Householders and small cleaning firms need to clean tall windows, glass doors and shopfronts, inside and out, without ladders. We want a corded window cleaning robot that wets and wipes a vertical pane by itself. It must recognise both a window frame and the bare edge of frameless glass, and stay on the glass if the mains fails. The user starts it, lifts it off by a handle, and washes the cloth without tools. Whatever carries it through a power cut must be replaceable with a screwdriver. Spray, condensation and cleaning liquid must not harm it.

It uses our existing adapter, whose cord is 4 mm round, and a 4 mm safety rope tied off in the room.

We are a household-appliance maker with moulding, press and assembly shops. Regional suppliers cover die casting, machining, sintering, extrusion, sheet metal, rubber, textiles, electronics and motors.

| Target or limit | Value |
|---|---|
| Yearly volume | 150,000 |
| Footprint | 300 × 300 mm at most |
| Turns on the spot on a pane | 450 mm wide |
| Height off the glass, handle at rest | 90 mm at most |
| Mass | 2.0 kg at most |
| Speed on the glass | 60 mm/s or more |
| Cleaning liquid on board | 50 ml or more |
| Stays on the glass without mains | 10 minutes or more |
| Supply | 24 V, 72 W |
| Pull on the safety rope in a fall | 250 N |
| Pull on the handle, robot still gripping | 60 N at each end |
| Factory cost | 60 euros |

---

## Staying up on wet glass

In the coordinates used here, x runs across the robot, y along its travel and z away from the glass.

At the 2.0 kg limit the weight is 20 N. I allow 11 N for the drag of a wet cloth, so the drive must hold 31 N along the pane. With an assumed friction of 0.35 for rubber on wet glass, it needs 31 / 0.35 = 89 N of pressing force.

| Choice | Taken | Rejected, and why |
|---|---|---|
| Grip | Suction | Magnets through the pane: the force changes with glass thickness, and a second unit hangs outside |
| Travel | Two rubber belts | Two turning cloths: the wet cloth itself must carry the weight |
| Cloth | Floating frame | Cloth fixed to the body: cloth and belts compete for one load as the cloth wears |
| Backup | Lithium cells | Capacitors: 42 W for 10 minutes is 7 Wh, about 1.4 kg at 5 Wh/kg |
| Gearing | Brushed motor and worm | Brushless planetary drive with a brake: more parts against the cost aim |

## A suction room with a moving wall

The cloth frame floats 2.5 mm on four screws. Four springs press it down with 2 N each. A limp rubber lip hangs from the chassis round a wall on the frame and closes the gap, adding only a little friction.

The room inside the lip measures 209 × 179 mm, about 372 cm². Springs, edge probes and lip friction take about 15 N, so the suction must supply 104 N: 104 / 0.0372 = 2,800 Pa.

The belts lie flat for 57.5 mm. Before the robot tips off them, 89 N × 28.8 mm resists with 2.6 N m. The weight, 40 mm off the glass, asks 0.8 N m.

A 70 mm impeller at 20,000 rpm has a tip speed of 73 m/s. Air density times its square is 6.4 kPa, so 2,800 Pa needs a pressure coefficient of 0.44. I estimate 22 W at normal leakage and 42 W at the motor's rating. The exhaust is damp. A duct therefore takes it past the boards and out of the rear slots on the left side.

## Moving 2 kg up a pane

Each belt pulls 15.5 N at a pitch radius of 23.9 mm, which is 0.37 N m. The motor gives 6.4 mN m. Through 206:1 at 40% efficiency that is 0.53 N m, with 1.3 N m at the current limit. At 6,000 rpm and 150 mm of belt per turn, the robot runs at 73 mm/s.

The worm's lead angle is 4.8°. The worm alone holds the robot at rest only if its greased teeth keep a friction of about 0.08; below that the motor's own friction must help. Both must be measured with the fan running.

At the current limit the output gear sees 1.3 / 0.015 = 87 N, so it is sintered steel. Its nylon pinion shares 7.5 mm of face and sees about 39 MPa with a form factor of 0.3. Moist PA6 yields at roughly 45 MPa, so even short stalls aren't shown to be safe: a stall cut-off must be set and the pinion's life worked out before release. The overhung gear alone loads the 6 × 13 mm ball bearing with 93 × 38.5 / 30 = 119 N, and bends the 6 mm shaft to about 37 MPa.

The motors lie along the tracks, which keeps the body low. The wheels stand inside the suction room, so each track housing closes its well over a foam gasket.

## Frames, and glass without frames

A bumper at each end gives way by 3 mm and trips light gates after about 1.2 mm. The cloth frame ends 3.2 mm behind the bumper's lower face, so it does not block the stroke.

Each corner carries a sprung probe that drops when it leaves the glass. The probes stand 50 mm ahead of the cloth's opening, which leaves 0.7 s at 73 mm/s to stop.

Spraying from both ends lets the robot clean both ways without turning. Each end has its own pump and two nozzles.

## Rope and handle

The rope's sleeve bears under a steel plate that bridges two chassis pillars. With 250 N at the rope hole, the bending moment is 250 × 17.5 × 30.5 / 48 = 2,780 N mm. The plate is 3 mm thick with 12.6 mm of width left there, which gives 147 MPa against a yield of 355.

The handle is a strap with a webbing core. One end slides, so it can be pushed flat and rises about 22 mm for the fingers. Pulled at one point, it stands at about 27°, and 60 N upward becomes 60 / sin 27° = 132 N along it. Between its holes the webbing keeps 12.4 × 1 mm, so it sees about 10.7 MPa; the strength of pierced webbing has yet to be set against that.

## Materials and processes at 150,000 a year

This volume pays for moulds, so metal stays where load or wear demands it.

| Pieces | Material | Process |
|---|---|---|
| Chassis, hatch, fan housing, duct, handle ends, cord block and keeper | PC-ABS | Injection moulding |
| Cover, disc, side panels, bumpers, cloth frame, corner posts, spray panels, button, switch slider | ABS | Injection moulding |
| Track housings and covers, impeller, shroud | PBT-GF30 | Injection moulding |
| Wheels, lenses, light guide | PC | Injection moulding |
| Nozzles, probes and their flags, strap keeper, worm wheels; middle gears | Acetal; PA6 | Injection moulding |
| Tank, pump straps | PP | Injection moulding |
| Output gears | Sintered steel | Pressing, sintering |
| Shafts; worms; impeller hub | Stainless 303; free-cutting steel; brass | Turning |
| Rope plate | S355 | Stamping, tapping |
| Belts, frame seal, lead bung | EPDM | Compression moulding |
| Filler plug, screw cap | Silicone | Compression moulding |
| Cord eyelets | TPE | Injection moulding |
| Springs | Stainless 304 | Coiling |
| Cloth, strap, gaskets | Fabric, leather, foam | Die cutting |
| Boards | FR4 | Etching, soldering, varnish |

Moulded walls are mostly 1.6 to 2 mm with 0.6 to 1° of draft. The cover needs side slides for its exhaust slots, and the bumper for its spray window.

Bought parts include motors, pumps, battery, bearings, bushes, light gates, switches, speaker, hose fittings, plugs and screws.

## Leads, hoses and getting back in

The main board lies over the battery bay. Neighbouring sockets differ, so neighbouring leads cannot be swapped. Hooks on the track units carry leads and hoses. A notched rubber bung seals the battery and switch leads where they leave the bay. Leads to cover and hatch have loops, so both open before unplugging.

After the side panels, the track units go onto the chassis, then fan, duct, pumps, board and tank. Bumpers drop in from above, pushing back captive springs. The cover closes with nine screws from below. Battery, hatch, seal, frame and cloth follow.

In service, the cloth pulls off its hook strips and the battery comes out after two screws. Belts require opening the body.

## Check against the brief

| Target | Verdict |
|---|---|
| 150,000 a year | Not shown: moulding and die cutting suit it, but cavities, cycle times and assembly hours must be worked out |
| Footprint | Met: 268.4 × 268.4 mm over the corner posts |
| Turning | Not met by calculation: the 371 mm circle fits, but turning the wet cloth takes grip on top of the weight, and the belts have too little left |
| Height | Met without cord and rope: 84.5 mm over the strap as drawn at rest, 79.1 mm over the cord eyelets with it pushed flat. The bends of cord and rope reach 95 mm; the buyer must say whether they count; if they do, cord and rope need a lower exit |
| Mass | Met by estimate: 1.7 kg |
| Speed | Met: 73 mm/s at rated motor speed |
| Liquid | Met: about 58 ml, from a 74.8 × 38.3 × 21.3 mm room less draft and fittings |
| Without mains | To be tested: 9.6 Wh gives about 12 minutes at 42 W after losses; the stronger fan must still reach 10 |
| Supply | To be tested: fan 42 W, tracks 25 W and pumps 1.4 W leave 3.6 W, so charging must wait at that peak; whether the stronger fan stays within 72 W is open |
| Rope | To be tested: plate calculated, sleeve and chassis not proved |
| Handle | To be tested: webbing calculated, slider and disc not proved |
| Start, cloth without tools, backup by screwdriver | Met: main switch underneath and button in the handle's front end; hook strips; two hatch screws and a plug |
| 4 mm cord and rope | Met: eyelets with 4.2 mm holes |
| Grip on wet glass, frame and edge sensing, spray, damp, cleaning liquid | To be tested; the liquid may crack stressed ABS and PC, so permitted liquids must be listed or the plastics changed |
| Cost | Not costed; brushed motors, mostly moulded gears and no brake serve it, but a priced parts list is needed before release |

The main weakness is grip. At 1.7 kg the belts still need a friction of 0.31, which soapy glass may not give. Turning asks more. Heading up, the weight takes 8.3 N of each belt's 15.5 N, and the belts run 140 mm apart, so 7.2 N × 0.14 m = 1.0 N m is left. The cloth's 11 N, at 0.12 m from the centre on average, needs 1.3 N m. Scrubbing the belts round on their 57.5 mm of flat takes about 31 N × 0.0575 m / 4 = 0.45 N m more. The fan must pull harder than 2,800 Pa, by an amount to be found in turning trials on soapy glass; this costs adapter power and battery minutes, and loads the deck more. I also estimate that suction bends the deck by up to 0.35 mm, against 0.6 mm of gasket squeeze; the stronger fan's load and the foam's lasting set must be added to that. The bumpers sense only forward and backward contact. How a side frame is felt in a turn stays open: by the motors' encoders, or by side switches that aren't in the model yet. A power cut stops tracks and pumps but not the fan, because stopping it would drop the robot.

Open points:

- Stronger fan: the model below still has the 2,800 Pa one. It cannot be released until this is settled.
- Side frames: encoders or side switches must be chosen to feel them in a turn.
- Middle gears: the stall cut-off and the nylon pinion's life must be settled before release.
- Holding at rest: the friction of worm and motor must be measured with the fan running.

design.py (build123d, millimetres) builds the pieces and their assembly, and ends with product, the parts list, where each made piece names the folder of its shop programs. Its other words: bodies: what moves as one, the first standing still; joins: how the copies of a body hold; joints: a tree, each at 0 in the pose drawn; holds_by: the pair that keeps a setting, or hand, or load; loose: taken away before the rest moves; lifted: off the floor for this move; stops: copies that meet at the end of a range; couples: gears, screws, belts and cables; rolls: how it runs on the floor; springs: their two ends; cables: drawn only; order: each copy with the way it comes from, and how far; show: about six seconds of the product at work; along: threaded on before the wire is fixed; slings: cloth or cord fast to two bodies; bends: pressed aside as the other moves; yearly: how many are made in a year; spec: the ratings, loads, sizes and flows of such a product; turn: leaves its place by turning; drives: what moves each axis; tolerances: datums, sizes and fits that matter, by piece. Part 1 of 4:

FILE: design.py
"""Corded window cleaning robot: a fan sucks it onto the pane, two tracks drive it, two pumps spray ahead of the pad."""

import functools
import math

from build123d import *


# ---------------------------------------------------------------- sizes

WALL, THIN_WALL, RIB = 2.0, 1.6, 1.2
DRAFT, FINE_DRAFT, SHUT_OFF = 1.0, 0.6, 4.0
PLAY, LEAD_IN = 0.3, 0.4
BIG_PILOT, BIG_CLEAR, BIG_BOSS = 2.4, 3.4, 6.2  # for 2.9 thread-forming screws
SMALL_PILOT, SMALL_CLEAR, SMALL_BOSS = 1.8, 2.6, 4.8  # for 2.2 thread-forming screws
FILLED_PILOT = 1.9  # the same in glass-filled plastic

# Skin
SKIN_X, SKIN_Y, SKIN_R = 133.0, 131.7, 8.0  # half sizes at the bumpers' lower edge
SKIRT_Z, SHOULDER_Z, END_LEAN = 9.5, 59.0, 2.5
SHOULDER_HALF, SHOULDER_SLOPE = 126.3, 0.3
FACET_CENTRE, FACET_R, FACET_LEAN = 85.0, 49.8, 33.7  # the cone that cuts each bumper corner
COVER_HALF, COVER_R, COVER_LEAN, COVER_WALL = 125.0, 21.0, 15.0, 2.2
COVER_Z, CROWN_Z, CROWN_SLOPE = SHOULDER_Z + PLAY, 71.3, 0.16
DISC_R, DISC_Z = 112.5, 71.5
LEDGE_R, LEDGE_Z = 100.0, DISC_Z - 2 * WALL
PANEL_HALF, PANEL_Z, SEAM_Z, SEAM = 64.0, 10.5, 34.5, 0.3
TONGUE_X, TONGUE_Y, TONGUE_Z = 127.2, 68.5, (21.0, 55.0)
VENTS, VENT_PITCH, VENT_W, VENT_L, VENT_Z = 12, 4.0, 2.7, 6.6, 64.0
DOT_PITCH, DOT_ROWS, DOT_LAST = 4.0, (76.4, 72.2, 68.0, 63.8, 59.6), (79, 83, 87, 91, 91)
DOT_FIRST, DOT_SMALL_FROM, DOT_D, DOT_SMALL_D = 19, 61, 2.1, 1.5
SPEAKER_AT, SPEAKER_D, SPEAKER_H = (-39.0, 68.0), 20.0, 4.0
FILLER_AT, FILLER_L, FILLER_W, FILLER_DEEP, NECK_BORE = (46.5, 68.0), 37.0, 19.0, 3.0, 8.0
DISC_SCREWS = [(105.5 * math.cos(math.radians(a)), 105.5 * math.sin(math.radians(a))) for a in (22, 90, 158, 210, 330)]
DISC_CUP_Z = 63.0

# Handle; heights from the disc's face
HANDLE_HALF, ANCHOR_Y, ANCHOR_H, HANDLE_BEVEL = 15.8, 58.6, 6.5, 5.0
ANCHOR_SCREWS = [(-7.0, 63.5), (7.0, 63.5), (0.0, 96.0)]
BUTTON_Y, BUTTON_D, BUTTON_TRAVEL = 79.5, 16.4, 1.3
BUTTON_POST, BUTTON_POST_END, BUTTON_SLEEVE = 5.4, -3.4, 8.0
LIGHT_Y, LIGHT_L, LIGHT_W = 4.8, 5.1, 1.4  # from the button's centre
STRAP_W, PLY, STRAP_FRONT, STRAP_REAR, ARCH_START, ARCH_H = 27.4, 1.0, 74.5, -75.0, 58.0, 10.0
STRAP_T, STRAP_HOLE = 3 * PLY, SMALL_BOSS + 0.2
ARCH_R, ARCH_UP, ARCH_DOWN = (12.0, 120.0, 50.0), 21.0, 19.0
SLIDER_Y, SLIDER_L, SLIDER_H, SLIDER_TRAVEL = -66.0, 22.0, 7.0, (-2.5, 10.0)
SLIDER_SCREWS, SLIDER_PEGS = [(0.0, 4.0), (0.0, -3.0)], [(-8.1, 4.0), (8.1, 4.0)]
SLOT_W, SLOT_END, KEY_L = 9.0, -86.3, 17.0
BLOCK_Y, BLOCK_HALF, BLOCK_H = -93.3, 15.4, 7.0
EYELETS, EYELET_D, CORD_D = [(-6.5, -100.2), (6.5, -100.2)], 9.0, 4.0
BLOCK_SCREWS = [(-11.9, -106.2), (11.9, -106.2)]
ROPE_PLATE_T, ROPE_PLATE_Z, ROPE_SCREWS = 3.0, 63.3, [(-24.0, -104.0), (24.0, -104.0)]
SLEEVE_D, STOP_D, STOP_L, STOP_FLATS = 6.2, 9.0, (6.0, 12.0), 7.0  # stops on cord and rope
KEEPER_SEAT, KEEPER_Z = 3.0, ROPE_PLATE_Z - STOP_L[0] - THIN_WALL
CORD_RUN = [(4, -118, 93), (21, -138, 80), (56, -144, 66), (290, -141, 2), (336, -142, 2)]
ROPE_RUN = [(24, -115, 93), (50, -137, 78), (88, -142, 62), (297, -137, 2), (336, -137, 2)]

# Bumpers and corner sensors
BUMPER_END, BUMPER_TRAVEL, BUMPER_OPENING = 69.0, 3.0, (109.0, 107.0)
POST_AT, POST_R, POST_Z, POST_TOP, NOTCH_FROM = 124.0, 10.2, 3.0, 16.7, 118.0
POST_LUG, POST_LUG_Z = (10.6, -17.7), 27.0  # across and along the diagonal
PROBE_R, PROBE_DOME, PROBE_STEM, PROBE_TRAVEL, PROBE_SEAT_Z = 7.8, 6.0, 3.9, (-3.0, 1.0), 3.4
GUIDE_Z, CORNER_BOARD_Z = 21.0, 35.7
FLAG_GRIP = 3.4
PROBE_L = GUIDE_Z - PROBE_TRAVEL[0] + FLAG_GRIP
PANEL_WINDOW, NOZZLE_X, NOZZLE_DEEP = ((40.0, 21.0), (50.0, 38.0)), 22.0, 3.2  # half width and height, below and above
BUMPER_SPRING_X, BUMPER_SPRING_Y, BUMPER_SPRING_Z = 75.0, (108.0, 122.0), 24.0
BLADE_SLIT, BLADE_RAMP = 1.8, (1.2, 1.8)
GATE_X, GATE_Y, GATE_Z, FLAG_GAP = 62.0, 118.5, 21.5, 1.2
GATE_PEG, GATE_SCREW, GATE_PLUG, GATE_END, GATE_HALF = -5.5, -11.5, -17.0, -23.5, 5.5  # along the gate board, and half its width
SMALL_BOARD_T = 1.2

# Chassis and underside
CHASSIS_HALF, CHASSIS_CORNER, FLOOR_Z, DECK_Z, RIM_Z = 125.0, 88.0, 14.0, 16.0, 19.0
GUIDES = [(sx * x, sy * y) for x, y in ((88.0, 113.0), (116.8, 78.0)) for sy in (1, -1) for sx in (1, -1)]  # pillars that guide the bumpers
CASE_SCREWS, CASE_PEGS = GUIDES[:6], GUIDES[6:]  # the other two of the eight screws go into the rope plate
HIDDEN_SCREW, PILLAR_Z, PILLAR_FLOOR = (-24.0, 81.5), SHOULDER_Z - WALL - 0.2, 2.5
PANEL_SCREWS, PANEL_FOOT = [(121.5, -42.0), (121.5, 42.0)], 116.0
TRACK_X, WELL_W, WELL_L, WELL_RIM = 70.0, 27.0, 117.0, 1.0
WELL_RIBS, LABEL_DEEP = [(72.0, 68.0), (78.0, 68.0)], 0.2
LABELS = [[(41, -42, 1), (49, -42, 1), (49, -5, 1), (41, -5, 1)], [(-18, -4, 1), (-52, -4, 1), (-52, -40, 1)]]
FAN_Y, GRILLE_R, GRILLE_Z, GRILLE_HOLE = -48.0, (40.0, 35.0), 9.0, 2.2
GRILLE_RINGS = [(7.6, 12), (11.5, 16), (15.4, 20), (19.3, 24), (23.2, 28), (27.1, 32), (31.0, 36)]
HATCH_W, HATCH_Y, HATCH_SCREWS, HATCH_SEAT_Z = 102.0, (-0.5, 71.0), [(-34.0, 66.0), (34.0, 66.0)], 18.2
HATCH_TONGUE_X, HATCH_TONGUE, WINDOW_Z = (-32.0, 32.0), (10.0, 2.7, 1.3), 19.2  # width, reach and thickness
BAY_W, BAY_Y, BAY_Z = 94.0, 2.5, 35.5
DECK_RIB_T, DECK_RIB_END, DECK_RIB_Z = 1.5, -61.0, 37.0
BUNG_AT, BUNG, BUNG_NOTCHES = (-12.0, 65.0), (28.0, 8.0), [(-20.0, 3.3), (-4.0, 2.5)]  # x and width of the battery's and the switch's lead
SWITCH_Y, SLIDE_L, SLIDE_W, SLIDE_TRAVEL, LAMPS = 52.5, 35.6, 18.6, 2.0, [(-29.0, 48.5), (29.0, 48.5)]
SWITCH_BOARD_Z, SWITCH_BOARD_SCREWS, SWITCH_PLUG_AT = 23.5, [(-26.5, 54.5), (26.5, 54.5)], (7.5, 60.8)
BATTERY, BATTERY_Y, COUPLING, COUPLING_AT = (72.0, 35.0, 18.0), 21.0, (15.0, 16.0, 6.0), (BUNG_NOTCHES[0][0], 49.0, 29.6)
PORT_AT, PORT_Z = (73.0, -72.5), 23.0
SEAL_INSIDE, SEAL_R, SEAL_FOOT, SEAL_LIP = (212.0, 182.0), 18.0, (3.0, 2.5), 1.0  # the foot's width and height
LIP_TIP_Z, LIP_LEAN, LIP_SET, SEAL_WALL_Z = 6.6, 2.0, 0.45, 9.8  # the frame's wall bends the lip out by its set
FRAME_HALF, FRAME_FACE, FRAME_Z, FRAME_EDGE_Z, FRAME_RIM_Z = 131.0, 122.0, 3.0, 5.0, 7.5
FRAME_END, FRAME_TIPS = SKIN_Y - BUMPER_TRAVEL - 0.2, 238.0  # its ends lie behind the bumpers' stroke; its tips are cut at this x + y
FRAME_OPENING, FRAME_RELIEF, FRAME_TRAVEL = (179.0, 147.0), (13.8, 20.0), (-1.5, 1.0)
FRAME_SCREWS = [(sx * 46.0, sy * 108.5) for sy in (1, -1) for sx in (1, -1)]
FRAME_POST_Z, FRAME_POCKET_Z, FRAME_SEAT_Z = 7.6, 22.0, 10.6
STRIP, STRIP_AT, STRIP_PITCH, STRIP_PROUD = (38.0, 11.0, 1.0), 116.0, 83.0, 0.4
PAD_HALF, PAD_T = 125.0, 2.0
GASKET_T, UNIT_Z = 2.0, DECK_Z + 1.4  # foam squeezed by 30%

# Track units, laid out along the track (u), above the glass (v) and outward (w)
BELT_W, BELT_R, BELT_PITCH, WHEEL_TEETH, BELT_TEETH = 18.0, 26.0, 5.0, 30, 53  # T5 profile
WHEEL_Y, WHEEL_PITCH_R = (BELT_TEETH - WHEEL_TEETH) * BELT_PITCH / 4, WHEEL_TEETH * BELT_PITCH / 2 / math.pi
SEAT_D, FLATS_PLAY = 7.8, 0.08  # the wheels' seat, and the sliding fit on the shafts' two flats
CORD_BAND = (16.0, 0.8)
WHEEL_R, FLANGE_R, HUB_L, AXLE_D, JOURNAL_D, FLAT_AT = 23.45, 24.8, 11.8, 6.0, 4.0, 2.2
WELL_IN, WELL_OUT, HOOD_R = TRACK_X - WELL_W / 2, TRACK_X + WELL_W / 2, 29.6
BUSH_D, BUSH_L, BUSH_GAP = 8.0, 4.0, 12.0
BEARING_D, BEARING_L = 13.0, 5.0  # 686
HOOD_SCREWS = [(-53.0, 49.5), (0.0, 59.6), (53.0, 49.5)]
UNIT_FEET, FOOT_V, FOOT_T = [(-65.0, 66.0), (65.0, 66.0), (-56.0, 91.0), (46.0, 91.0)], 23.5, 2.4  # u and w
UNIT_PEGS, UNIT_PEG_D = [(-65.0, 76.0), (65.0, 76.0)], 2.4
HOOK_U, HOOK_W, HOOK_V, HOSE_CLIP_U, HOSE_CLIP_V = 43.0, 12.0, (58.0, 65.2), 16.0, 41.0  # on the well cover
WORM_MODULE, WORM_D, WORM_WHEEL_TEETH = 0.7, 8.4, 32
MID_MODULE, MID_TEETH, MID_SHIFT = 0.8, (14, 36), 0.3
OUT_MODULE, OUT_TEETH, OUT_SHIFT = 1.0, (12, 30), 0.35  # the shift is the pinion's
MID_ANGLE, WORM_WHEEL_ANGLE, BACKLASH = 35.0, 30.0, 0.2  # lines of centres
OUT_GEAR_W, MID_GEAR_W, WORM_WHEEL_W, PINION_L = 90.2, 90.7, 98.5, 8.0  # where each gear begins
GEAR_PIN_D, GEAR_PIN_L, GEAR_PIN_W = 3.0, 22.0, (84.7, 94.2)
CASE_SPLIT, CASE_TOP, CASE_HEIGHT = 92.0, 116.0, 61.0
GEAR_COVER_SCREWS = [(-46.8, 40.4), (-17.6, 61.2)]
MOTOR_U, MOTOR_D, MOTOR_L, MOTOR_SHAFT, MOTOR_HOLES = 22.5, 27.7, 38.0, 2.3, 16.0  # 385 can: M2.5 at 16, boss 10
WORM_L, WORM_FROM, WORM_ROOT_GAP, WORM_BORE = 14.0, 9.5, 0.56, 2.32
WORM_HUB_R, WORM_HUB_L, SET_SCREW_D, MOTOR_FLAT = 3.2, 4.6, 2.0, 0.9
TROUGH_R, TROUGH_W = 16.4, (88.0, 100.0)

IMPELLER_R, EYE_R, BLADES, BLADE_Z, FAN_SHAFT = 35.0, 16.0, 9, (22.2, 30.0), 3.0
FAN_HUB_D, FAN_HUB_Z, FAN_THREAD_D, FAN_THREAD_Z, BALANCE_RIM = 6.0, (23.2, 32.7), 2.5, (20.0, 24.4), (31.5, 34.0)
SCROLL_R, SCROLL_STEP, OUTLET_X, OUTLET_Y, SCROLL_TOP = 39.0, 3.0, -48.0, -30.0, 33.5
FAN_LUGS = [(-33.5, 33.5), (36.5, 33.5), (36.5, -38.5), (-42.0, -21.0)]
FAN_MOTOR_Z, FAN_MOTOR_SCREWS = 41.0, [(22.5 * math.cos(math.radians(a)), 22.5 * math.sin(math.radians(a))) for a in (30, 150, 270)]

DUCT = [(-45, -74.2), (-51, -74.2), (-56, -70.3), (-87, -70.3), (-100, -57.3), (-100, -49), (-123, -49), (-123, -66), (-110.3, -73.5), (-110.3, -78), (-100.7, -87.6), (-58.5, -87.6), (-49.5, -98.3), (-45, -98.3)]
CHIMNEY, DUCT_RAMP = (-123.0, -100.0, -66.0, -1.0), [(-49.2, DECK_Z), (-48.4, 37.2), (-27.2, 55.1), (-3.0, 63.3)]
DUCT_Z, DUCT_SCREWS, DUCT_SCREW_Z = SCROLL_TOP + WALL + 0.2, [(-53.0, -66.4), (-108.3, -86.2)], 23.0

# Water and electrics
TANK_AT, TANK, TANK_Z, TANK_TOP = (55.0, 81.2), (78.0, 41.5), 38.5, 63.0
TANK_SCREWS, TANK_SPIGOTS = [(10.5, 80.0), (99.5, 88.0)], [(50.0, 81.0), (60.0, 81.0)]
PICK_UPS, PICK_UP_D, FILLER_SEAL_T, RECESS_Z = [(25.0, 81.0), (85.0, 81.0)], 8.0, 3.0, DISC_Z - FILLER_DEEP - THIN_WALL
PUMP_X, PUMP_Y, PUMP_Z, PUMP_D, PUMP_FLAT, PUMP_L, PUMP_EARS = -90.0, 84.0, 25.0, 14.0, 5.5, 34.0, 12.0
TEE_Y, TEE_Z, TEE_D, TEE_REACH, TEE_EAR = 108.5, 29.0, 7.0, 10.0, 6.5
HOSE_D, SPIGOT_D, BARB_D, BARB_BORE, SPIGOT_L = 3.0, 2.5, 2.8, 1.0, 5.0  # for 2 x 3 silicone hose
NOZZLE_SHANK, NOZZLE_L, JET_Z, JET_DIP, JET_CROSS = 4.5, 9.3, 1.2, 30.0, 16.0
JET_BORE, JET_GROOVE, JET_DEEP = 0.8, 70.0, 0.3  # the bore's dome, the groove's angle
BOARD, BOARD_Y, BOARD_Z, BOARD_T = (96.0, 74.0), 21.0, 44.0, 1.6
BOARD_SCREWS = [(sx * 42.0, y) for y in (7.0, 53.0) for sx in (-1, 1)]
BUTTON_BOARD_Z, BUTTON_BOARD_SCREWS, BUTTON_PLUG = 64.0, [(-9.0, 4.0), (9.0, -2.0)], -7.0
TACT_H = 7.4  # the 7.7 switch, held 0.3 down by the button
PRESSURE_AT = (22.0, -20.0)  # on the main board
SOCKETS = {  # on the main board: JST series, ways, x, y, turn; no plug fits its neighbour's socket
    "supply": ("XH side", 2, 34.0, -28.0, 0), "battery": ("XH", 5, -13.8, 32.5, 0), "fan": ("XH", 6, 8.0, -32.5, 0),
    "left motor": ("PH", 6, -44.0, 19.0, 90), "right motor": ("PH", 6, 44.0, 19.0, 90),
    "front pump": ("PH", 2, -23.0, 25.5, 0), "rear pump": ("PH", 2, 44.0, -22.5, 90), "speaker": ("ZH", 2, -32.0, 25.5, 0),
    "button": ("PH", 4, 0.8, 33.0, 0), "switch": ("PH", 5, 13.0, 33.0, 0),
    "front right corner": ("PH", 3, 33.8, 33.0, 0), "front left corner": ("PH", 3, -33.8, 33.0, 0), "rear left corner": ("PH", 3, -44.0, -5.0, 90), "rear right corner": ("PH", 3, 44.0, -5.0, 90),
    "front right bumper": ("ZH", 3, 24.4, 33.0, 0), "front left bumper": ("ZH", 3, -25.6, 33.0, 0), "rear left bumper": ("ZH", 3, -44.0, 5.0, 90), "rear right bumper": ("ZH", 3, 44.0, 5.0, 90)}


def tan(degrees):
    return math.tan(math.radians(degrees))


def polar(radius, degrees, centre=(0, 0)):
    return centre[0] + radius * math.cos(math.radians(degrees)), centre[1] + radius * math.sin(math.radians(degrees))


def both_sides(spots):
    return [(side * x, y) for side in (1, -1) for x, y in spots]


def both_ends(spots):
    return [(end * x, end * y) for end in (1, -1) for x, y in spots]


DRIVE_AXIS, IDLER_AXIS = (-WHEEL_Y, BELT_R), (WHEEL_Y, BELT_R)
MID_AXIS = polar(OUT_MODULE * (sum(OUT_TEETH) / 2 + OUT_SHIFT), MID_ANGLE, DRIVE_AXIS)
WORM_WHEEL_AXIS = polar(MID_MODULE * sum(MID_TEETH) / 2, WORM_WHEEL_ANGLE, MID_AXIS)
MOTOR_V, MOTOR_W = WORM_WHEEL_AXIS[1] - (WORM_MODULE * WORM_WHEEL_TEETH + WORM_D) / 2, WORM_WHEEL_W + PINION_L + 3
GEAR_RATIO = WORM_WHEEL_TEETH * MID_TEETH[1] / MID_TEETH[0] * OUT_TEETH[1] / OUT_TEETH[0]  # 206 to 1
CORNER_PILLARS = [(POST_AT + (POST_LUG[1] + side * POST_LUG[0]) / math.sqrt(2), POST_AT + (POST_LUG[1] - side * POST_LUG[0]) / math.sqrt(2)) for side in (1, -1)]
MOTOR_FACE_FROM = MOTOR_W - MOTOR_D / 2 - 0.15
MOTOR_WALL = 3.2 - (MOTOR_W - WELL_OUT - WALL) * tan(FINE_DRAFT)
NOZZLE_Z = (PANEL_WINDOW[0][1] + PANEL_WINDOW[1][1]) / 2

# ---------------------------------------------------------------- sketches and features


def rounded(width, length, radius=0.0, at=(0, 0)):
    with BuildSketch() as outline:
        with Locations(at):
            RectangleRounded(width, length, radius) if radius else Rectangle(width, length)
    return outline.sketch


def span(x0, x1, y0, y1, radius=0.0):
    return rounded(abs(x1 - x0), abs(y1 - y0), radius, ((x0 + x1) / 2, (y0 + y1) / 2))


def circles(d, spots=((0, 0),)):
    with BuildSketch() as outline:
        with Locations(*spots):
            Circle(d / 2)
    return outline.sketch


def slots(length, width, spots=((0, 0),), turn=0.0):
    with BuildSketch() as outline:
        with Locations(*spots):
            SlotOverall(length, width, rotation=turn)
    return outline.sketch


def polygon(*corners):
    """Corners are (x, y) or (x, y, radius)."""
    with BuildSketch() as outline:
        Polygon(*[corner[:2] for corner in corners], align=None)
        for x, y, radius in (corner for corner in corners if len(corner) > 2):
            fillet(outline.vertices().sort_by_distance((x, y, 0))[0], radius)
    return outline.sketch


def flatted(d, flat):
    """A round with one flat, so far from its centre along +x."""
    with BuildSketch() as outline:
        Circle(d / 2)
        split(bisect_by=Plane.YZ.offset(flat), keep=Keep.BOTTOM)
    return outline.sketch


def prism(outline, z0, z1, angle=DRAFT):
    """The outline, or a list of them, drawn from z0 to z1 and narrowing by the draft angle on its way."""
    solids = []
    for face in (face for each in (outline if isinstance(outline, list) else [outline]) for face in each.faces()):
        solid = Solid.extrude(Pos(0, 0, z0) * face, (0, 0, z1 - z0))
        sides = [side for side in solid.faces() if abs(side.normal_at().Z) < 0.5]
        solids.append(solid.draft(sides, Plane((0, 0, z0), z_dir=(0, 0, z1 - z0)), angle) if angle else solid)
    return solids


def pad(outline, z0, z1, angle=DRAFT, at=Plane.XY):
    add([at * solid for solid in prism(outline, z0, z1, angle)])


def pocket(outline, z0, z1, angle=DRAFT, at=Plane.XY):
    add([at * solid for solid in prism(outline, z0, z1, angle)], mode=Mode.SUBTRACT)


def boss(spots, d, z0, z1, angle=DRAFT, at=Plane.XY):
    pad(circles(d, spots), z0, z1, angle, at)


def bore(spots, d, z0, z1, angle=0.0, at=Plane.XY):
    pocket(circles(d, spots), z0, z1, angle, at)


def pilot(spots, d, mouth, floor):
    """Cored holes for thread-forming screws."""
    bore(spots, d, mouth, floor, FINE_DRAFT)


def lead_in(mouth, z, toward, size=LEAD_IN):
    """A chamfer on a hole; `mouth` is the hole's outline, grown by the chamfer."""
    pocket(mouth, z, z + math.copysign(size, toward - z), 45)


def seat(spots, d, mouth, floor):
    """A bore with a lead-in."""
    bore(spots, d, mouth, floor)
    lead_in(circles(d + 2 * LEAD_IN, spots), mouth, floor)


def turned(*profile):
    """A solid of revolution about z, from corners (r, z) or (r, z, radius)."""
    with BuildPart() as body:
        revolve(Plane.XZ * polygon(*profile), Axis.Z)
    return body.part


def spigot(length=SPIGOT_L):
    """A hose barb with its starting cone, from z = 0 up."""
    return turned((0, 0), (SPIGOT_D / 2, 0), (SPIGOT_D / 2 - (length - 2.2) * tan(FINE_DRAFT), length - 2.2), (BARB_D / 2, length - 2), (BARB_D / 2 - 0.1, length - 1), (0.95, length), (0, length))


def place(shape, spots, z=0.0):
    return [Pos(x, y, z) * shape for x, y in spots]


# ---------------------------------------------------------------- skin


@functools.cache
def skin(inset=0.0):
    """The body that the bumpers are cut from, or the room so far inside it."""
    low, rise = SKIRT_Z - inset, SHOULDER_Z - SKIRT_Z
    with BuildPart() as body:
        for z, lean_x, lean_y in ((low, 0, 0), (SHOULDER_Z - inset, tan(DRAFT), tan(END_LEAN))):
            with BuildSketch(Plane.XY.offset(z)):
                RectangleRounded(2 * (SKIN_X - inset - rise * lean_x), 2 * (SKIN_Y - inset - rise * lean_y), SKIN_R - inset)
        loft(ruled=True)
        facet = FACET_R + SHOULDER_Z * tan(FACET_LEAN) - inset / math.cos(math.radians(FACET_LEAN))
        add(prism(rounded(2 * (FACET_CENTRE + facet), 2 * (FACET_CENTRE + facet), facet), 0, SHOULDER_Z + 1, FACET_LEAN), mode=Mode.INTERSECT)
        spread = (SHOULDER_Z - inset) / SHOULDER_SLOPE
        shoulder = rounded(2 * (SHOULDER_HALF + spread), 2 * (SHOULDER_HALF + spread), COVER_R + SHOULDER_HALF - COVER_HALF + spread)
        add(prism(shoulder, 0, SHOULDER_Z + 1, 90 - math.degrees(math.atan(SHOULDER_SLOPE))), mode=Mode.INTERSECT)
    return body.part


@functools.cache
def crown(inset=0.0):
    """The cover's top, or the room so far inside it."""
    top, reach = CROWN_Z - inset * (CROWN_Z - LEDGE_Z) / COVER_WALL, 175
    with BuildPart() as body:
        half = COVER_HALF - inset + 2 * inset * tan(COVER_LEAN)
        pad(rounded(2 * half, 2 * half, COVER_R + half - COVER_HALF), COVER_Z - 2 * inset, DISC_Z, COVER_LEAN)
        knee = DISC_R + 1 + (CROWN_Z - inset - top) / CROWN_SLOPE
        add(turned((0, 0), (reach, 0), (reach, top - (reach - knee) * CROWN_SLOPE), (knee, top), (0, top)), mode=Mode.INTERSECT)
        if not inset:
            fillet(body.faces().filter_by(GeomType.CONE).sort_by(SortBy.AREA)[-1].outer_wire().edges().filter_by(lambda e: e.center().Z < top - 0.5), 1.2)
    return body.part


def side_wall(inset=0.0):
    """The fixed stretch of both sides, between the bumpers."""
    with BuildPart() as body:
        pad(rounded(2 * (SKIN_X - inset), 2 * (PANEL_HALF - inset + 0.4)), SKIRT_Z - inset, COVER_Z + 1)
        edge, top = SHOULDER_HALF - 1, COVER_Z - inset
        shoulder = polygon((-140, 0), (140, 0), (140, top - (140 - edge) * SHOULDER_SLOPE), (edge, top), (-edge, top), (-140, top - (140 - edge) * SHOULDER_SLOPE))
        extrude(Plane.XZ * shoulder, amount=80, both=True, mode=Mode.INTERSECT)
    return body.part


def skirt_gap():
    """The room between the cover's two skirts."""
    return prism(rounded(2 * (COVER_HALF + 0.1 + COVER_Z * tan(SHUT_OFF)), 400), 0, COVER_Z, SHUT_OFF)[0]


def vent_slots(side, blind=False):
    """The exhaust slots of one side; the middle one is blind."""
    spots = [(0, VENT_Z)] if blind else [(way * k * VENT_PITCH, VENT_Z) for way in (1, -1) for k in range(1, VENTS + 1)]
    floor = COVER_HALF - (VENT_Z - COVER_Z) * tan(COVER_LEAN) - (1.3 if blind else 4.2)
    return [Rot(0, 0, 90 - side * 90) * (Plane.YZ * slot) for slot in prism(slots(VENT_L, VENT_W, spots, 90), COVER_HALF, floor, DRAFT)]


def disc_cups():
    return prism(circles(BIG_BOSS + 0.6, DISC_SCREWS), DISC_Z - WALL, DISC_CUP_Z)


def make_top_cover():
    with BuildPart() as cover:
        add(side_wall())
        split(bisect_by=Plane.XY.offset(SEAM_Z + SEAM))
        tongues = [span(side * TONGUE_X, side * (TONGUE_X + WALL), end * (PANEL_HALF - 1), end * TONGUE_Y) for side in (1, -1) for end in (1, -1)]
        pad(tongues, SEAM_Z + SEAM, TONGUE_Z[1], FINE_DRAFT)
        add(side_wall(WALL), mode=Mode.SUBTRACT)
        add(skirt_gap() & Solid.make_box(400, 400, COVER_Z - WALL, Plane((-200, -200, 0))), mode=Mode.SUBTRACT)
        add(crown())
        add(crown(COVER_WALL), mode=Mode.SUBTRACT)
        # seat and opening for the disc, with a tongue under the cord block
        bore([(0, 0)], 2 * DISC_R + 1, DISC_Z - WALL, DISC_Z)
        pocket(circles(2 * LEDGE_R) - span(-22, 22, -LEDGE_R - 10, BLOCK_Y + 1, 4), LEDGE_Z - 1, DISC_Z, 0)
        boss(DISC_SCREWS, BIG_BOSS + 3.8, LEDGE_Z, DISC_CUP_Z - THIN_WALL, DRAFT)
        add(disc_cups(), mode=Mode.SUBTRACT)
        bore(DISC_SCREWS, SMALL_CLEAR + 0.4, COVER_Z, DISC_Z)
        for spots, d in ((EYELETS, SLEEVE_D + 3), (BLOCK_SCREWS, 5.6)):
            boss(spots, d, LEDGE_Z, ROPE_PLATE_Z + ROPE_PLATE_T, 0)
        bore(BLOCK_SCREWS, SMALL_CLEAR, COVER_Z, DISC_Z)
        bore(EYELETS, SLEEVE_D + 0.2, COVER_Z, DISC_Z)
        # bosses for the case screws and pegs; they also guide the bumpers
        for spot in GUIDES:
            roof = CROWN_Z - (math.hypot(*spot) - DISC_R - 1) * CROWN_SLOPE
            boss([spot], BIG_BOSS + 0.2, roof - 1.2, PILLAR_Z)
            pilot([spot], BIG_PILOT, PILLAR_Z, roof - 1.7)
        for side in (1, -1):
            add(vent_slots(side) + vent_slots(side, blind=True), mode=Mode.SUBTRACT)
    return cover.part


def under_panel():
    """The room below a side panel."""
    foot = FLOOR_Z - WALL
    section = polygon((100, -5), (150, -5), (150, PANEL_Z + 7), (140, PANEL_Z + 7), (SKIN_X - 1.5, PANEL_Z), (SKIN_X - 2.5, PANEL_Z), (SKIN_X - 5, foot), (100, foot))
    under_tongues = prism([span(100, 150, end * (PANEL_HALF + 0.6), end * 95) for end in (1, -1)], PANEL_Z, TONGUE_Z[0], SHUT_OFF)
    return Solid.extrude((Plane.XZ.offset(95) * section).face(), (0, 190, 0)) + under_tongues


def make_side_panel():
    with BuildPart() as panel:
        add(side_wall())
        pad([span(TONGUE_X, TONGUE_X + WALL, end * (PANEL_HALF - 1), end * (TONGUE_Y + 6)) for end in (1, -1)], PANEL_Z, SEAM_Z, FINE_DRAFT)
        pocket(span(-140, 140, -90, 90), SEAM_Z, DISC_Z, 0)
        pocket(span(-140, SKIN_X - 2.3, 2.4 - PANEL_HALF, PANEL_HALF - 2.4), SEAM_Z, FLOOR_Z, FINE_DRAFT)
        pocket(span(-140, CHASSIS_HALF + 1.5, -90, 90), SEAM_Z, FLOOR_Z, DRAFT)
        add(under_panel(), mode=Mode.SUBTRACT)
        split(bisect_by=Plane.YZ.offset(PANEL_FOOT))
        bore(PANEL_SCREWS, SMALL_CLEAR, PANEL_Z, FLOOR_Z)
    return panel.part


def bumper_cuts():
    """What the bumper's walls stop short of: the side panels and the two corner posts."""
    cuts = prism(span(-200, 200, -200, BUMPER_END + 0.6), 0, DISC_Z, FINE_DRAFT)
    cuts += prism([span(side * NOTCH_FROM, side * 150, NOTCH_FROM, 150) for side in (1, -1)], SKIRT_Z - 1, POST_TOP + PLAY, SHUT_OFF)
    return cuts + prism(circles(2 * POST_R + 1.5, both_sides([(POST_AT, POST_AT)])), SKIRT_Z - 1, POST_TOP + PLAY, 3)


END_WALL = Plane((0, SKIN_Y - (NOZZLE_Z - SKIRT_Z) * tan(END_LEAN), NOZZLE_Z), (-1, 0, 0), (0, 1, tan(END_LEAN)))  # z points out of the front bumper


def nozzle_window(grow=0.0):
    (low_half, low), (high_half, high) = PANEL_WINDOW
    half_h, r = (high - low) / 2 + grow, max(3 + grow, 0.8)
    return polygon((-low_half - grow, -half_h, r), (low_half + grow, -half_h, r), (high_half + 1.6 * grow, half_h, r), (-high_half - 1.6 * grow, half_h, r))


def corner_wells():
    return prism(circles(6.2, both_sides(CORNER_PILLARS)), SHOULDER_Z, POST_LUG_Z + WALL)


def make_bumper():
    under, foot, face, (reach, rise) = SHOULDER_Z - WALL, RIM_Z + 0.5, BUMPER_SPRING_Y[1], BLADE_RAMP
    ramp = Solid.extrude((Plane.YZ.offset(-100) * polygon((face + reach, foot), (face - reach, foot + 2 * rise), (face - reach, foot))).face(), (200, 0, 0))
    with BuildPart() as bumper:
        add(skin())
        add(skin(WALL), mode=Mode.SUBTRACT)
        # blades that run in the chassis's slits and bear on the return springs, and flags for the light gates
        for x in (BUMPER_SPRING_X, -BUMPER_SPRING_X):
            add([(blade & skin(WALL / 2)) - ramp for blade in prism(span(x - 1, x + 1, BUMPER_SPRING_Y[1] - 0.37, SKIN_Y), under + 1, foot, FINE_DRAFT)])
            pad(span(x - 1, x + 1, BUMPER_SPRING_Y[1] - 7, BUMPER_SPRING_Y[1] + 1), under, BUMPER_SPRING_Z + 3, FINE_DRAFT)
        for x in (GATE_X, -GATE_X):
            add([flag & skin(WALL / 2) for flag in prism(span(x - 1, x + 1, GATE_Y + FLAG_GAP - 0.3, SKIN_Y), under + 1, GATE_Z + SMALL_BOARD_T + 2, FINE_DRAFT)])
        add(bumper_cuts(), mode=Mode.SUBTRACT)
        # the flange that slides under the cover, with its guide slots and the pillars for the corner sensors
        pocket(rounded(2 * BUMPER_OPENING[0], 2 * BUMPER_OPENING[1], 8), under - 1, COVER_Z, 0)
        guides = [(x, y + BUMPER_TRAVEL / 2) for x, y in GUIDES if y > 0]
        pocket(slots(BIG_BOSS + 0.2 + BUMPER_TRAVEL, BIG_BOSS + 1, guides, 90), under - 1, COVER_Z, 0)
        lead_in(slots(BIG_BOSS + 1.8 + BUMPER_TRAVEL, BIG_BOSS + 2.6, guides, 90), SHOULDER_Z, under, 0.8)
        pocket(span(-35, 35, 0, BUMPER_OPENING[1] + 8, 4), under - 1, COVER_Z, 0)  # room for the rope plate's pillars
        boss(both_sides(CORNER_PILLARS), 9.4, under, POST_LUG_Z, DRAFT)
        add(corner_wells(), mode=Mode.SUBTRACT)
        bore(both_sides(CORNER_PILLARS), SMALL_CLEAR, POST_LUG_Z, under)
        pocket(nozzle_window(), 1, -WALL - 0.5, SHUT_OFF, END_WALL)
    return bumper.part


def nozzle_seat(side):
    """Turns a nozzle so that its fan of spray dips toward the glass and leans across the other one."""
    return Pos(side * NOZZLE_X, 0) * Rot(0, 0, -90 - side * JET_CROSS)


def make_nozzle_panel():
    """z points out of the bumper, whose outer face is z = 0."""
    with BuildPart() as panel:
        pad(nozzle_window(-0.2), -WALL, -0.2, SHUT_OFF)
        pad(nozzle_window(THIN_WALL), -WALL, -WALL - 1.4, 0)
        pad(nozzle_window(-0.2), -WALL - 1.4, -NOZZLE_DEEP - THIN_WALL, 10)
        pocket(nozzle_window(-1.5), 0, -NOZZLE_DEEP, 10)
        boss(both_sides([(NOZZLE_X, 0)]), 7.6, -NOZZLE_DEEP - THIN_WALL, -NOZZLE_DEEP - 3.5, 0)
        for side in (1, -1):
            pocket(nozzle_seat(side) * flatted(NOZZLE_SHANK, 1.8), 0, -10, 0)
    return panel.part


def dots():
    """The dotted band: (x, y, diameter, open to the speaker)."""
    for y, last in zip(DOT_ROWS, DOT_LAST):
        for x in (side * x for side in (-1, 1) for x in range(DOT_FIRST, last + 1, int(DOT_PITCH))):
            beside_filler = math.hypot(max(abs(x - FILLER_AT[0]) - (FILLER_L - FILLER_W) / 2, 0), y - FILLER_AT[1])
            if beside_filler > FILLER_W / 2 + 3.5:
                yield x, y, DOT_D if abs(x) < DOT_SMALL_FROM else DOT_SMALL_D, math.dist((x, y), SPEAKER_AT) < 8.2


def filler_recess():
    return prism(slots(FILLER_L, FILLER_W, [FILLER_AT]), 0, -FILLER_DEEP, SHUT_OFF)[0]


SLEEVE_Z = BUTTON_POST_END + 0.2, ANCHOR_H - THIN_WALL - BUTTON_TRAVEL


def button_way():
    return prism(circles(BUTTON_POST + 0.2, [(0, BUTTON_Y)]) + slots(LIGHT_L + 5, 3, [(0, BUTTON_Y + LIGHT_Y - 1.5)], 90), *SLEEVE_Z[::-1], FINE_DRAFT)[0]


def make_disc():
    """z = 0 is its face."""
    slot_front = SLIDER_Y + KEY_L / 2 + SLIDER_TRAVEL[1]
    posts = [(x, BUTTON_Y + y) for x, y in BUTTON_BOARD_SCREWS]
    with BuildPart() as disc:
        with BuildSketch():
            Circle(DISC_R)
        extrude(amount=-WALL)
        chamfer(disc.edges().group_by(Axis.Z)[-1], 0.3)
        pad(slots(FILLER_L + 3.4, FILLER_W + 3.4, [FILLER_AT]), -WALL, -FILLER_DEEP - THIN_WALL, SHUT_OFF)
        add(filler_recess(), mode=Mode.SUBTRACT)
        lead_in(slots(FILLER_L + 1, FILLER_W + 1, [FILLER_AT]), 0, -WALL, 0.7)
        bore([FILLER_AT], NECK_BORE + 1, 0, -6)
        pocket(slots(slot_front - SLOT_END, SLOT_W, [(0, (slot_front + SLOT_END) / 2)], 90), 0, -WALL, 0)
        # bosses, the speaker's seat and the slider's stops
        for spots, z, d, hole in ((DISC_SCREWS, DISC_CUP_Z, SMALL_BOSS, SMALL_PILOT), (posts, BUTTON_BOARD_Z, SMALL_BOSS, SMALL_PILOT), ([HIDDEN_SCREW], PILLAR_Z, BIG_BOSS, BIG_PILOT)):
            boss(spots, d, -WALL, z - DISC_Z)
            pilot(spots, hole, z - DISC_Z, -1.5)
        boss([SPEAKER_AT], SPEAKER_D + 2.8, -WALL, -WALL - 2.5, 0)
        bore([SPEAKER_AT], SPEAKER_D + 0.3, -WALL, -WALL - 2.5)
        stop = SLIDER_Y - SLIDER_L / 2 + SLIDER_TRAVEL[0]
        pad([span(side * 6, side * 12, stop - RIB, stop) for side in (1, -1)], -WALL, -WALL - 2.5, 0)
        # ribs that bear the pull on the strap, lower where the leads cross
        ribs = [rib for side in (1, -1) for rib in prism(span(side * 14, side * 15.3, BLOCK_Y + 2, LEDGE_R - 2), -WALL, -WALL - 9.5, FINE_DRAFT)]
        add([rib - Solid.make_box(40, 60, 3, Plane((-20, 42, -WALL - 10))) for rib in ribs])
        pad(span(-14.5, 14.5, slot_front + 5, slot_front + 5 + RIB), -WALL, -WALL - 6, FINE_DRAFT)
        bore(ANCHOR_SCREWS + BLOCK_SCREWS, SMALL_CLEAR, 0, -WALL)
        bore(EYELETS, SLEEVE_D + 0.2, 0, -WALL)
        # sleeve that guides and stops the button, slit for the light guide
        boss([(0, BUTTON_Y)], BUTTON_SLEEVE, 0, SLEEVE_Z[1])
        boss([(0, BUTTON_Y)], BUTTON_SLEEVE, -WALL, SLEEVE_Z[0])
        add(button_way(), mode=Mode.SUBTRACT)
        for d in (DOT_D, DOT_SMALL_D):
            bore([dot[:2] for dot in dots() if dot[2] == d], d, 0, -0.6)
        bore([dot[:2] for dot in dots() if dot[3]], DOT_D, 0, -WALL)
    return disc.part


# ---------------------------------------------------------------- handle; z = 0 is the disc's face


def rim_block(half, y, height, inset=0.0):
    """A block that runs from y to the disc's rim and is bevelled there, or the room inside it."""
    rim, top, way = DISC_R - PLAY - inset, height - inset, math.copysign(1, y)
    with BuildPart() as body:
        pad(span(inset - half, half - inset, y + way * inset, way * (DISC_R + 5)), 0, top, 1.5)
        add(turned((0, 0), (rim, 0), (rim, top - HANDLE_BEVEL + inset / 2), (rim - HANDLE_BEVEL + inset / 2, top), (0, top)), mode=Mode.INTERSECT)
        if not inset:
            fillet(body.edges().filter_by(lambda e: e.center().Z > 2), 0.5)
    return body.part


def strap_mouth(y):
    return prism(rounded(STRAP_W + 0.6, 6, at=(0, y)), 0, STRAP_T + 0.15, 3)[0]


def make_handle_anchor():
    with BuildPart() as anchor:
        add(rim_block(HANDLE_HALF, ANCHOR_Y, ANCHOR_H))
        add(rim_block(HANDLE_HALF, ANCHOR_Y, ANCHOR_H, THIN_WALL), mode=Mode.SUBTRACT)
        add(strap_mouth(ANCHOR_Y), mode=Mode.SUBTRACT)
        boss(ANCHOR_SCREWS, SMALL_BOSS, ANCHOR_H - 1, 0)  # the rear two pass through the strap
        pad(rounded(STRAP_W - 3, RIB, at=(0, ANCHOR_SCREWS[0][1])), ANCHOR_H - 1, STRAP_T - 0.5, 0)  # it clamps the strap
        pilot(ANCHOR_SCREWS, SMALL_PILOT, 0, ANCHOR_H - 1.2)
        bore([(0, BUTTON_Y)], BUTTON_D + 0.6, ANCHOR_H - 3, ANCHOR_H)
        pad([span(side * 9.4, side * HANDLE_HALF - side, BUTTON_Y - 0.6, BUTTON_Y + 0.6) for side in (1, -1)], ANCHOR_H - 1, 2, 0)  # keys for the button
    return anchor.part


def make_button():
    under, stem = ANCHOR_H - THIN_WALL, BUTTON_BOARD_Z + TACT_H - DISC_Z
    with BuildPart() as button:
        add(turned((0, ANCHOR_H), (BUTTON_D / 2, ANCHOR_H, 0.4), (BUTTON_D / 2, under), (0, under)))
        # brim, which keeps clear of the strap; forks against turning; post that sits on the switch's rubber stem
        pad((circles(BUTTON_D + 2) - circles(BUTTON_D - 2.4)) & span(-10, 10, STRAP_FRONT + 0.6 - BUTTON_Y, 10), under, under - 1.2, 0)
        pad([span(side * 8.5, side * 11, way * 0.8, way * 2.4) for side in (1, -1) for way in (1, -1)], under, under - 1.2, 0)
        boss([(0, 0)], BUTTON_POST, under, BUTTON_POST_END, FINE_DRAFT)
        bore([(0, 0)], 3.2, BUTTON_POST_END, stem - 1.2)
        bore([(0, 0)], 2.7, stem - 1.2, stem)
        bore([(0, 0)], 2.2, stem, under, DRAFT)
        pocket(rounded(LIGHT_W, LIGHT_L - 1, at=(0, LIGHT_Y)), ANCHOR_H, under, 0)
    return button.part


def make_light_guide():
    with BuildPart() as guide:
        pad(rounded(LIGHT_W - 0.15, LIGHT_L - 1.15), -THIN_WALL, 0, 0)
        pad(rounded(LIGHT_W + 0.8, LIGHT_L - 1.85, at=(0, 0.35)), -THIN_WALL, -9.4)
    return guide.part


def strap_bends(level):
    """The strap's arch so far above its underside: (straight before, radius, angle) from the front."""
    r_front, r_crest, r_rear = ARCH_R
    flats = [(ARCH_H - (r + r_crest) * (1 - math.cos(math.radians(a)))) / math.sin(math.radians(a)) for r, a in ((r_front, ARCH_UP), (r_rear, ARCH_DOWN))]
    return [(STRAP_FRONT - ARCH_START, r_front - level, ARCH_UP), (flats[0], r_crest + level, -ARCH_UP - ARCH_DOWN), (flats[1], r_rear - level, ARCH_DOWN)]


def strap_line(level):
    """That arch in (y, z)."""
    with BuildLine() as line:
        at, way = Vector(STRAP_FRONT, level), Vector(-1, 0)
        for straight, radius, angle in strap_bends(level):
            Line(at, at + way * straight)
            arc = JernArc(at + way * straight, way, radius, -angle)
            at, way = arc @ 1, arc % 1
        Line(at, (STRAP_REAR, level))
    return line.line


def strap_holes():
    """For the anchor's two bosses, and for the slider's two pegs and two bosses."""
    (_, front), (_, rear) = SLIDER_SCREWS
    return circles(STRAP_HOLE, ANCHOR_SCREWS[:2]), Pos(0, SLIDER_Y) * (circles(STRAP_HOLE, SLIDER_PEGS) + slots(front - rear + STRAP_HOLE, STRAP_HOLE, [(0, (front + rear) / 2)], 90))


def strap_ply(level):
    with BuildPart() as ply:
        with BuildSketch(Plane.YZ):
            with BuildLine():
                add([strap_line(level), strap_line(level + PLY)])
                for y in (STRAP_FRONT, STRAP_REAR):
                    Line((y, level), (y, level + PLY))
            make_face()
        extrude(amount=STRAP_W / 2, both=True)
        pocket(list(strap_holes()), 0, STRAP_T, 0)
    return ply.part


def make_strap_lining():
    return strap_ply(0)


def make_strap_core():
    return strap_ply(PLY)  # the webbing that bears the pull


def make_strap_face():
    return strap_ply(2 * PLY)

def make_strap_slider():
    with BuildPart() as slider:
        pad(rounded(2 * HANDLE_HALF + 0.4, SLIDER_L), PLAY, SLIDER_H, 1.5)
        fillet(slider.edges().filter_by(lambda e: e.center().Z > 2), 0.5)
        pocket(rounded(2 * (HANDLE_HALF - THIN_WALL) + 0.4, SLIDER_L - 2 * THIN_WALL), PLAY, SLIDER_H - THIN_WALL, 1.5)
        add(strap_mouth(SLIDER_L / 2), mode=Mode.SUBTRACT)
        boss(SLIDER_SCREWS, SMALL_BOSS, SLIDER_H - 1, 0)  # they pass through the strap
        boss(SLIDER_PEGS, SMALL_BOSS, SLIDER_H - 1, PLAY)  # it hangs on these
        pad([rounded(STRAP_W - 3, RIB, at=spot) for spot in SLIDER_SCREWS], SLIDER_H - 1, STRAP_T - 0.5, 0)  # they clamp it
        pilot(SLIDER_SCREWS + SLIDER_PEGS, SMALL_PILOT, 0, SLIDER_H - 1.2)
    return slider.part


def make_slider_keeper():
    """Its key runs in the disc's slot, its wings under the disc."""
    with BuildPart() as keeper:
        pad(rounded(26, SLIDER_L, 2), -WALL - 0.25, -2 * WALL - 0.25, 0)
        pad(slots(KEY_L, SLOT_W - 0.5, turn=90), -WALL - 0.25, 0, 0)
        pocket(slots(KEY_L - 3.2, SLOT_W - 3.5, [(0, 0.2)], 90), -2 * WALL - 0.25, -WALL, 0)
        bore(SLIDER_SCREWS, SMALL_CLEAR, -WALL, 0)
    return keeper.part


def make_cord_block():
    with BuildPart() as block:
        add(rim_block(BLOCK_HALF, BLOCK_Y, BLOCK_H))
        add(rim_block(BLOCK_HALF, BLOCK_Y, BLOCK_H, THIN_WALL), mode=Mode.SUBTRACT)
        add([post & rim_block(BLOCK_HALF, BLOCK_Y, BLOCK_H, 0.8) for post in prism(circles(SMALL_BOSS, BLOCK_SCREWS), BLOCK_H, 0)])
        pilot(BLOCK_SCREWS, SMALL_PILOT, 0, BLOCK_H - 1.7)
        bore(EYELETS, EYELET_D, BLOCK_H - 3, BLOCK_H)
    return block.part


def make_eyelet():
    """Its sleeve lines the holes in disc, cover and rope plate."""
    roof, r, foot = BLOCK_H - THIN_WALL, EYELET_D / 2, ROPE_PLATE_Z - DISC_Z
    return turned((CORD_D / 2 + 0.1, foot), (SLEEVE_D / 2 - 0.1, foot), (SLEEVE_D / 2, 0), (r + 0.4, 0), (r + 0.5, roof), (r, roof), (r, BLOCK_H + 0.6, 0.5), (CORD_D / 2 + 0.9, BLOCK_H + 0.6, 0.5), (CORD_D / 2 + 0.1, BLOCK_H - 0.6))


def ferrule(grow=0.0):
    return Pos(*EYELETS[0]) * (circles(STOP_D + 2 * grow) & rounded(STOP_FLATS + 2 * grow, 2 * STOP_D))


def cord_slot():
    """The cord goes into its keeper from the side."""
    x, y = EYELETS[0]
    return prism(slots(20 + CORD_D, CORD_D + 0.2, [(x, y + 9.9)], 90), KEEPER_Z, ROPE_PLATE_Z, FINE_DRAFT)[0]


def make_cord_keeper():
    """It holds the cord's ferrule against the rope plate, so that the cord can be neither pushed in nor turned."""
    under = ROPE_PLATE_Z - WALL
    with BuildPart() as keeper:
        pad(span(-15.5, 15.5, -109.8, -93, 3), ROPE_PLATE_Z, under, 0)
        boss(BLOCK_SCREWS, SMALL_BOSS, under, ROPE_PLATE_Z - KEEPER_SEAT, 0)
        pad(ferrule(0.15 + RIB), under, KEEPER_Z, FINE_DRAFT)
        pocket(ferrule(0.15), ROPE_PLATE_Z, ROPE_PLATE_Z - STOP_L[0], FINE_DRAFT)
        add(cord_slot(), mode=Mode.SUBTRACT)
        bore(EYELETS[1:], STOP_D + 0.6, under, ROPE_PLATE_Z)
        bore(BLOCK_SCREWS, SMALL_CLEAR, ROPE_PLATE_Z - KEEPER_SEAT, ROPE_PLATE_Z)
    return keeper.part


def make_filler_plug():
    """z = 0 is the floor of the recess; its spigot seals in the tank's neck."""
    with BuildPart() as plug:
        pad(slots(FILLER_L - 3, FILLER_W - 1.4, [(-0.8, 0)]), 0, FILLER_DEEP - 0.2, 0)
        fillet(plug.edges().group_by(Axis.Z)[-1], 0.8)
        add(turned((2, 0), (NECK_BORE / 2 + 0.2, 0), (NECK_BORE / 2 + 0.2, -7), (NECK_BORE / 2 - 0.6, -8), (2, -8)))
        bore([(0.5, -1.1)], 1.3, 0, FILLER_DEEP)  # vent
    return plug.part


def make_corner_post():
    """About the probe's axis; -y points inward along the diagonal."""
    lugs, roof = both_sides([POST_LUG]), POST_TOP - 1.7
    with BuildPart() as post:
        add(turned((POST_R, POST_TOP), (POST_R - 0.15, POST_Z, 0.8), (POST_R - 2.1, POST_Z), (POST_R - 2.25, roof), (0, roof), (0, POST_TOP)))
        # arm, bosses and guide
        x, y = POST_LUG
        pad(polygon((-3, -5), (-x - 3, y + 2, 2), (-x - 3, y - 3, 2), (x + 3, y - 3, 2), (x + 3, y + 2, 2), (3, -5)), roof, POST_TOP, 0)
        pad([slots(math.hypot(x, y) - 3, 1.3, [(side * x / 2, y / 2)], math.degrees(math.atan2(y, side * x))) for side in (1, -1)], POST_TOP, GUIDE_Z - 0.2, FINE_DRAFT)
        boss(lugs, SMALL_BOSS, POST_TOP, POST_LUG_Z)
        pilot(lugs, SMALL_PILOT, POST_LUG_Z, POST_TOP)
        boss([(0, GATE_SCREW)], SMALL_BOSS, POST_TOP, CORNER_BOARD_Z)
        pilot([(0, GATE_SCREW)], SMALL_PILOT, CORNER_BOARD_Z, POST_TOP + 4)
        pad(span(-0.8, 0.8, GATE_SCREW + 1.5, GATE_PEG + 1.2), POST_TOP, CORNER_BOARD_Z, FINE_DRAFT)
        boss([(0, GATE_PEG)], 1.1, CORNER_BOARD_Z, CORNER_BOARD_Z + 1.4, 0)
        boss([(0, 0)], PROBE_STEM + 3.2, POST_TOP, GUIDE_Z)
        bore([(0, 0)], PROBE_STEM + 0.1, roof, GUIDE_Z)
    return post.part


def make_probe():
    with BuildPart() as probe:
        with BuildSketch(Plane.XZ):
            with BuildLine():
                tip = TangentArc((0, 0), (PROBE_R, PROBE_DOME), tangent=(1, 0))
                top, stem = POST_TOP - 1.7 - PROBE_TRAVEL[1], PROBE_L
                Polyline(tip @ 1, (PROBE_R - 0.1, top), (PROBE_R - 1.2, top), (PROBE_R - 1.3, 6.4), (4.4, PROBE_SEAT_Z), (PROBE_STEM / 2, PROBE_SEAT_Z),
                         (PROBE_STEM / 2 - 0.24, stem - 0.4), (PROBE_STEM / 2 - 0.6, stem), (0, stem), (0, 0))
            make_face()
        revolve(axis=Axis.Z)
    return probe.part


def make_probe_flag():
    """Welded onto the probe's stem, it stops the probe on the guide, and its pin cuts the light gate; a recess takes the stem's gate mark."""
    grip = PROBE_STEM / 2 - 0.23
    return turned((grip + 0.3, 0), (3.1, 0), (3.0, 5), (1.0, 5), (0.9, 9), (0, 9), (0, 4), (0.9, 4), (1.0, FLAG_GRIP), (grip - 0.04, FLAG_GRIP), (grip, 0.3))


def nozzle_bore():
    r = JET_BORE / 2
    return turned((0, -NOZZLE_L), (BARB_BORE / 2, -NOZZLE_L), (r, JET_Z + r, r - 0.05), (0, JET_Z + r))


def jet_groove():
    """A V across the dome of the bore; the slit that it opens spreads the water into a flat fan."""
    apex, half = JET_BORE / 2 - JET_DEEP, 4 * tan(JET_GROOVE / 2)
    return Pos(0, 0, JET_Z) * Rot(0, JET_DIP, 0) * Solid.extrude((Plane.XZ.offset(4) * polygon((0, apex), (half, apex + 4), (-half, apex + 4))).face(), (0, 8, 0))


def make_nozzle():
    """z = 0 is its seat in the panel."""
    with BuildPart() as nozzle:
        add(turned((0, 0), (3.3, 0), (3.3, 0.3), (1.0, 2.6), (0, 2.6)))
        pad(flatted(NOZZLE_SHANK + 0.06, 1.8), 0, -3.1, 0)
        pad(flatted(NOZZLE_SHANK + 0.06, 1.8), -3.1, -3.5, 15)  # lead-in
        add(Pos(0, 0, -3.5) * Rot(0, 180, 0) * spigot(NOZZLE_L - 3.5))
        add([nozzle_bore(), jet_groove()], mode=Mode.SUBTRACT)
    return nozzle.part


# ---------------------------------------------------------------- chassis and underside


def deck(inset=0.0):
    half, corner = CHASSIS_HALF - inset, CHASSIS_CORNER - inset * tan(22.5)
    return polygon(*[(x, y, 6 - inset) for x, y in both_ends([(half, -corner), (half, corner), (corner, half), (-corner, half)])])


def seal_edge(grow):
    return rounded(SEAL_INSIDE[0] + 2 * grow, SEAL_INSIDE[1] + 2 * grow, SEAL_R + grow)


def seal_ring(inner, outer):
    """A band so far outside the frame seal's inner edge."""
    return seal_edge(outer) - seal_edge(inner)


def grille_dome(inset=0.0):
    r = GRILLE_R[1] - inset * tan(22.5)
    return Pos(0, FAN_Y) * turned((0, GRILLE_Z + inset), (r, GRILLE_Z + inset), (r + DECK_Z - GRILLE_Z - inset, DECK_Z), (0, DECK_Z))


def gear_troughs(grow=0.0):
    """The output gears dip into these."""
    w0, w1, r = TROUGH_W[0] - grow, TROUGH_W[1] + grow, TROUGH_R + grow
    drum = turned((0, w0 - 1), (r, w0 + 0.6, 0.6 + grow), (r, w1 - 0.6, 0.6 + grow), (0, w1 + 1))
    return [Plane((0, *DRIVE_AXIS), z_dir=(side, 0, 0)) * drum & Solid.make_box(300, 300, DECK_Z, Plane((-150, -150, 0))) for side in (1, -1)]


def hatch_outline(grow=0.0):
    return span(-HATCH_W / 2 - grow, HATCH_W / 2 + grow, HATCH_Y[0] - grow, HATCH_Y[1] + grow, 3 + grow)


def bay_outline(grow=0.0):
    return span(-BAY_W / 2 - grow, BAY_W / 2 + grow, BAY_Y - grow, HATCH_Y[1] + 0.2 + grow, 3 + grow)


PILLARS = [(GUIDES + [HIDDEN_SCREW], PILLAR_Z), (ROPE_SCREWS, ROPE_PLATE_Z)]


def pillar_bores():
    return [hole for spots, top in PILLARS for hole in prism(circles(7.2, spots), FLOOR_Z, top - PILLAR_FLOOR, FINE_DRAFT)]


def tongue_windows():
    """The hatch's tongues lie on the floor in these."""
    return prism([span(x - HATCH_TONGUE[0] / 2 - 0.6, x + HATCH_TONGUE[0] / 2 + 0.6, -4.3, HATCH_Y[0] + 0.04) for x in HATCH_TONGUE_X], WINDOW_Z, DECK_Z - 0.1, SHUT_OFF)


def tongue_tunnels():
    return prism([span(x - HATCH_TONGUE[0] / 2 - 0.3, x + HATCH_TONGUE[0] / 2 + 0.3, HATCH_Y[0] - 0.4, BAY_Y + 1) for x in HATCH_TONGUE_X], DECK_Z - 0.1, DECK_Z + 1.8, 0)


def frame_pockets():
    return prism(circles(11.2, FRAME_SCREWS), FLOOR_Z, FRAME_POCKET_Z)


def label_recesses():
    return prism([polygon(*corners) for corners in LABELS], FLOOR_Z, FLOOR_Z + LABEL_DEEP, 0)


def at_both_ends(spots):
    return both_ends(both_sides(spots))


FEET, FOOT_PEGS = (both_sides([(w, u) for u, w in spots]) for spots in (UNIT_FEET, UNIT_PEGS))
FAN_SCREWS = [(x, FAN_Y + y) for x, y in FAN_LUGS]
PUMP_SCREWS = both_ends([(PUMP_X, PUMP_Y - PUMP_EARS), (PUMP_X, PUMP_Y + PUMP_EARS)])
TEE_SCREWS = both_ends([(0, TEE_Y + TEE_EAR)])
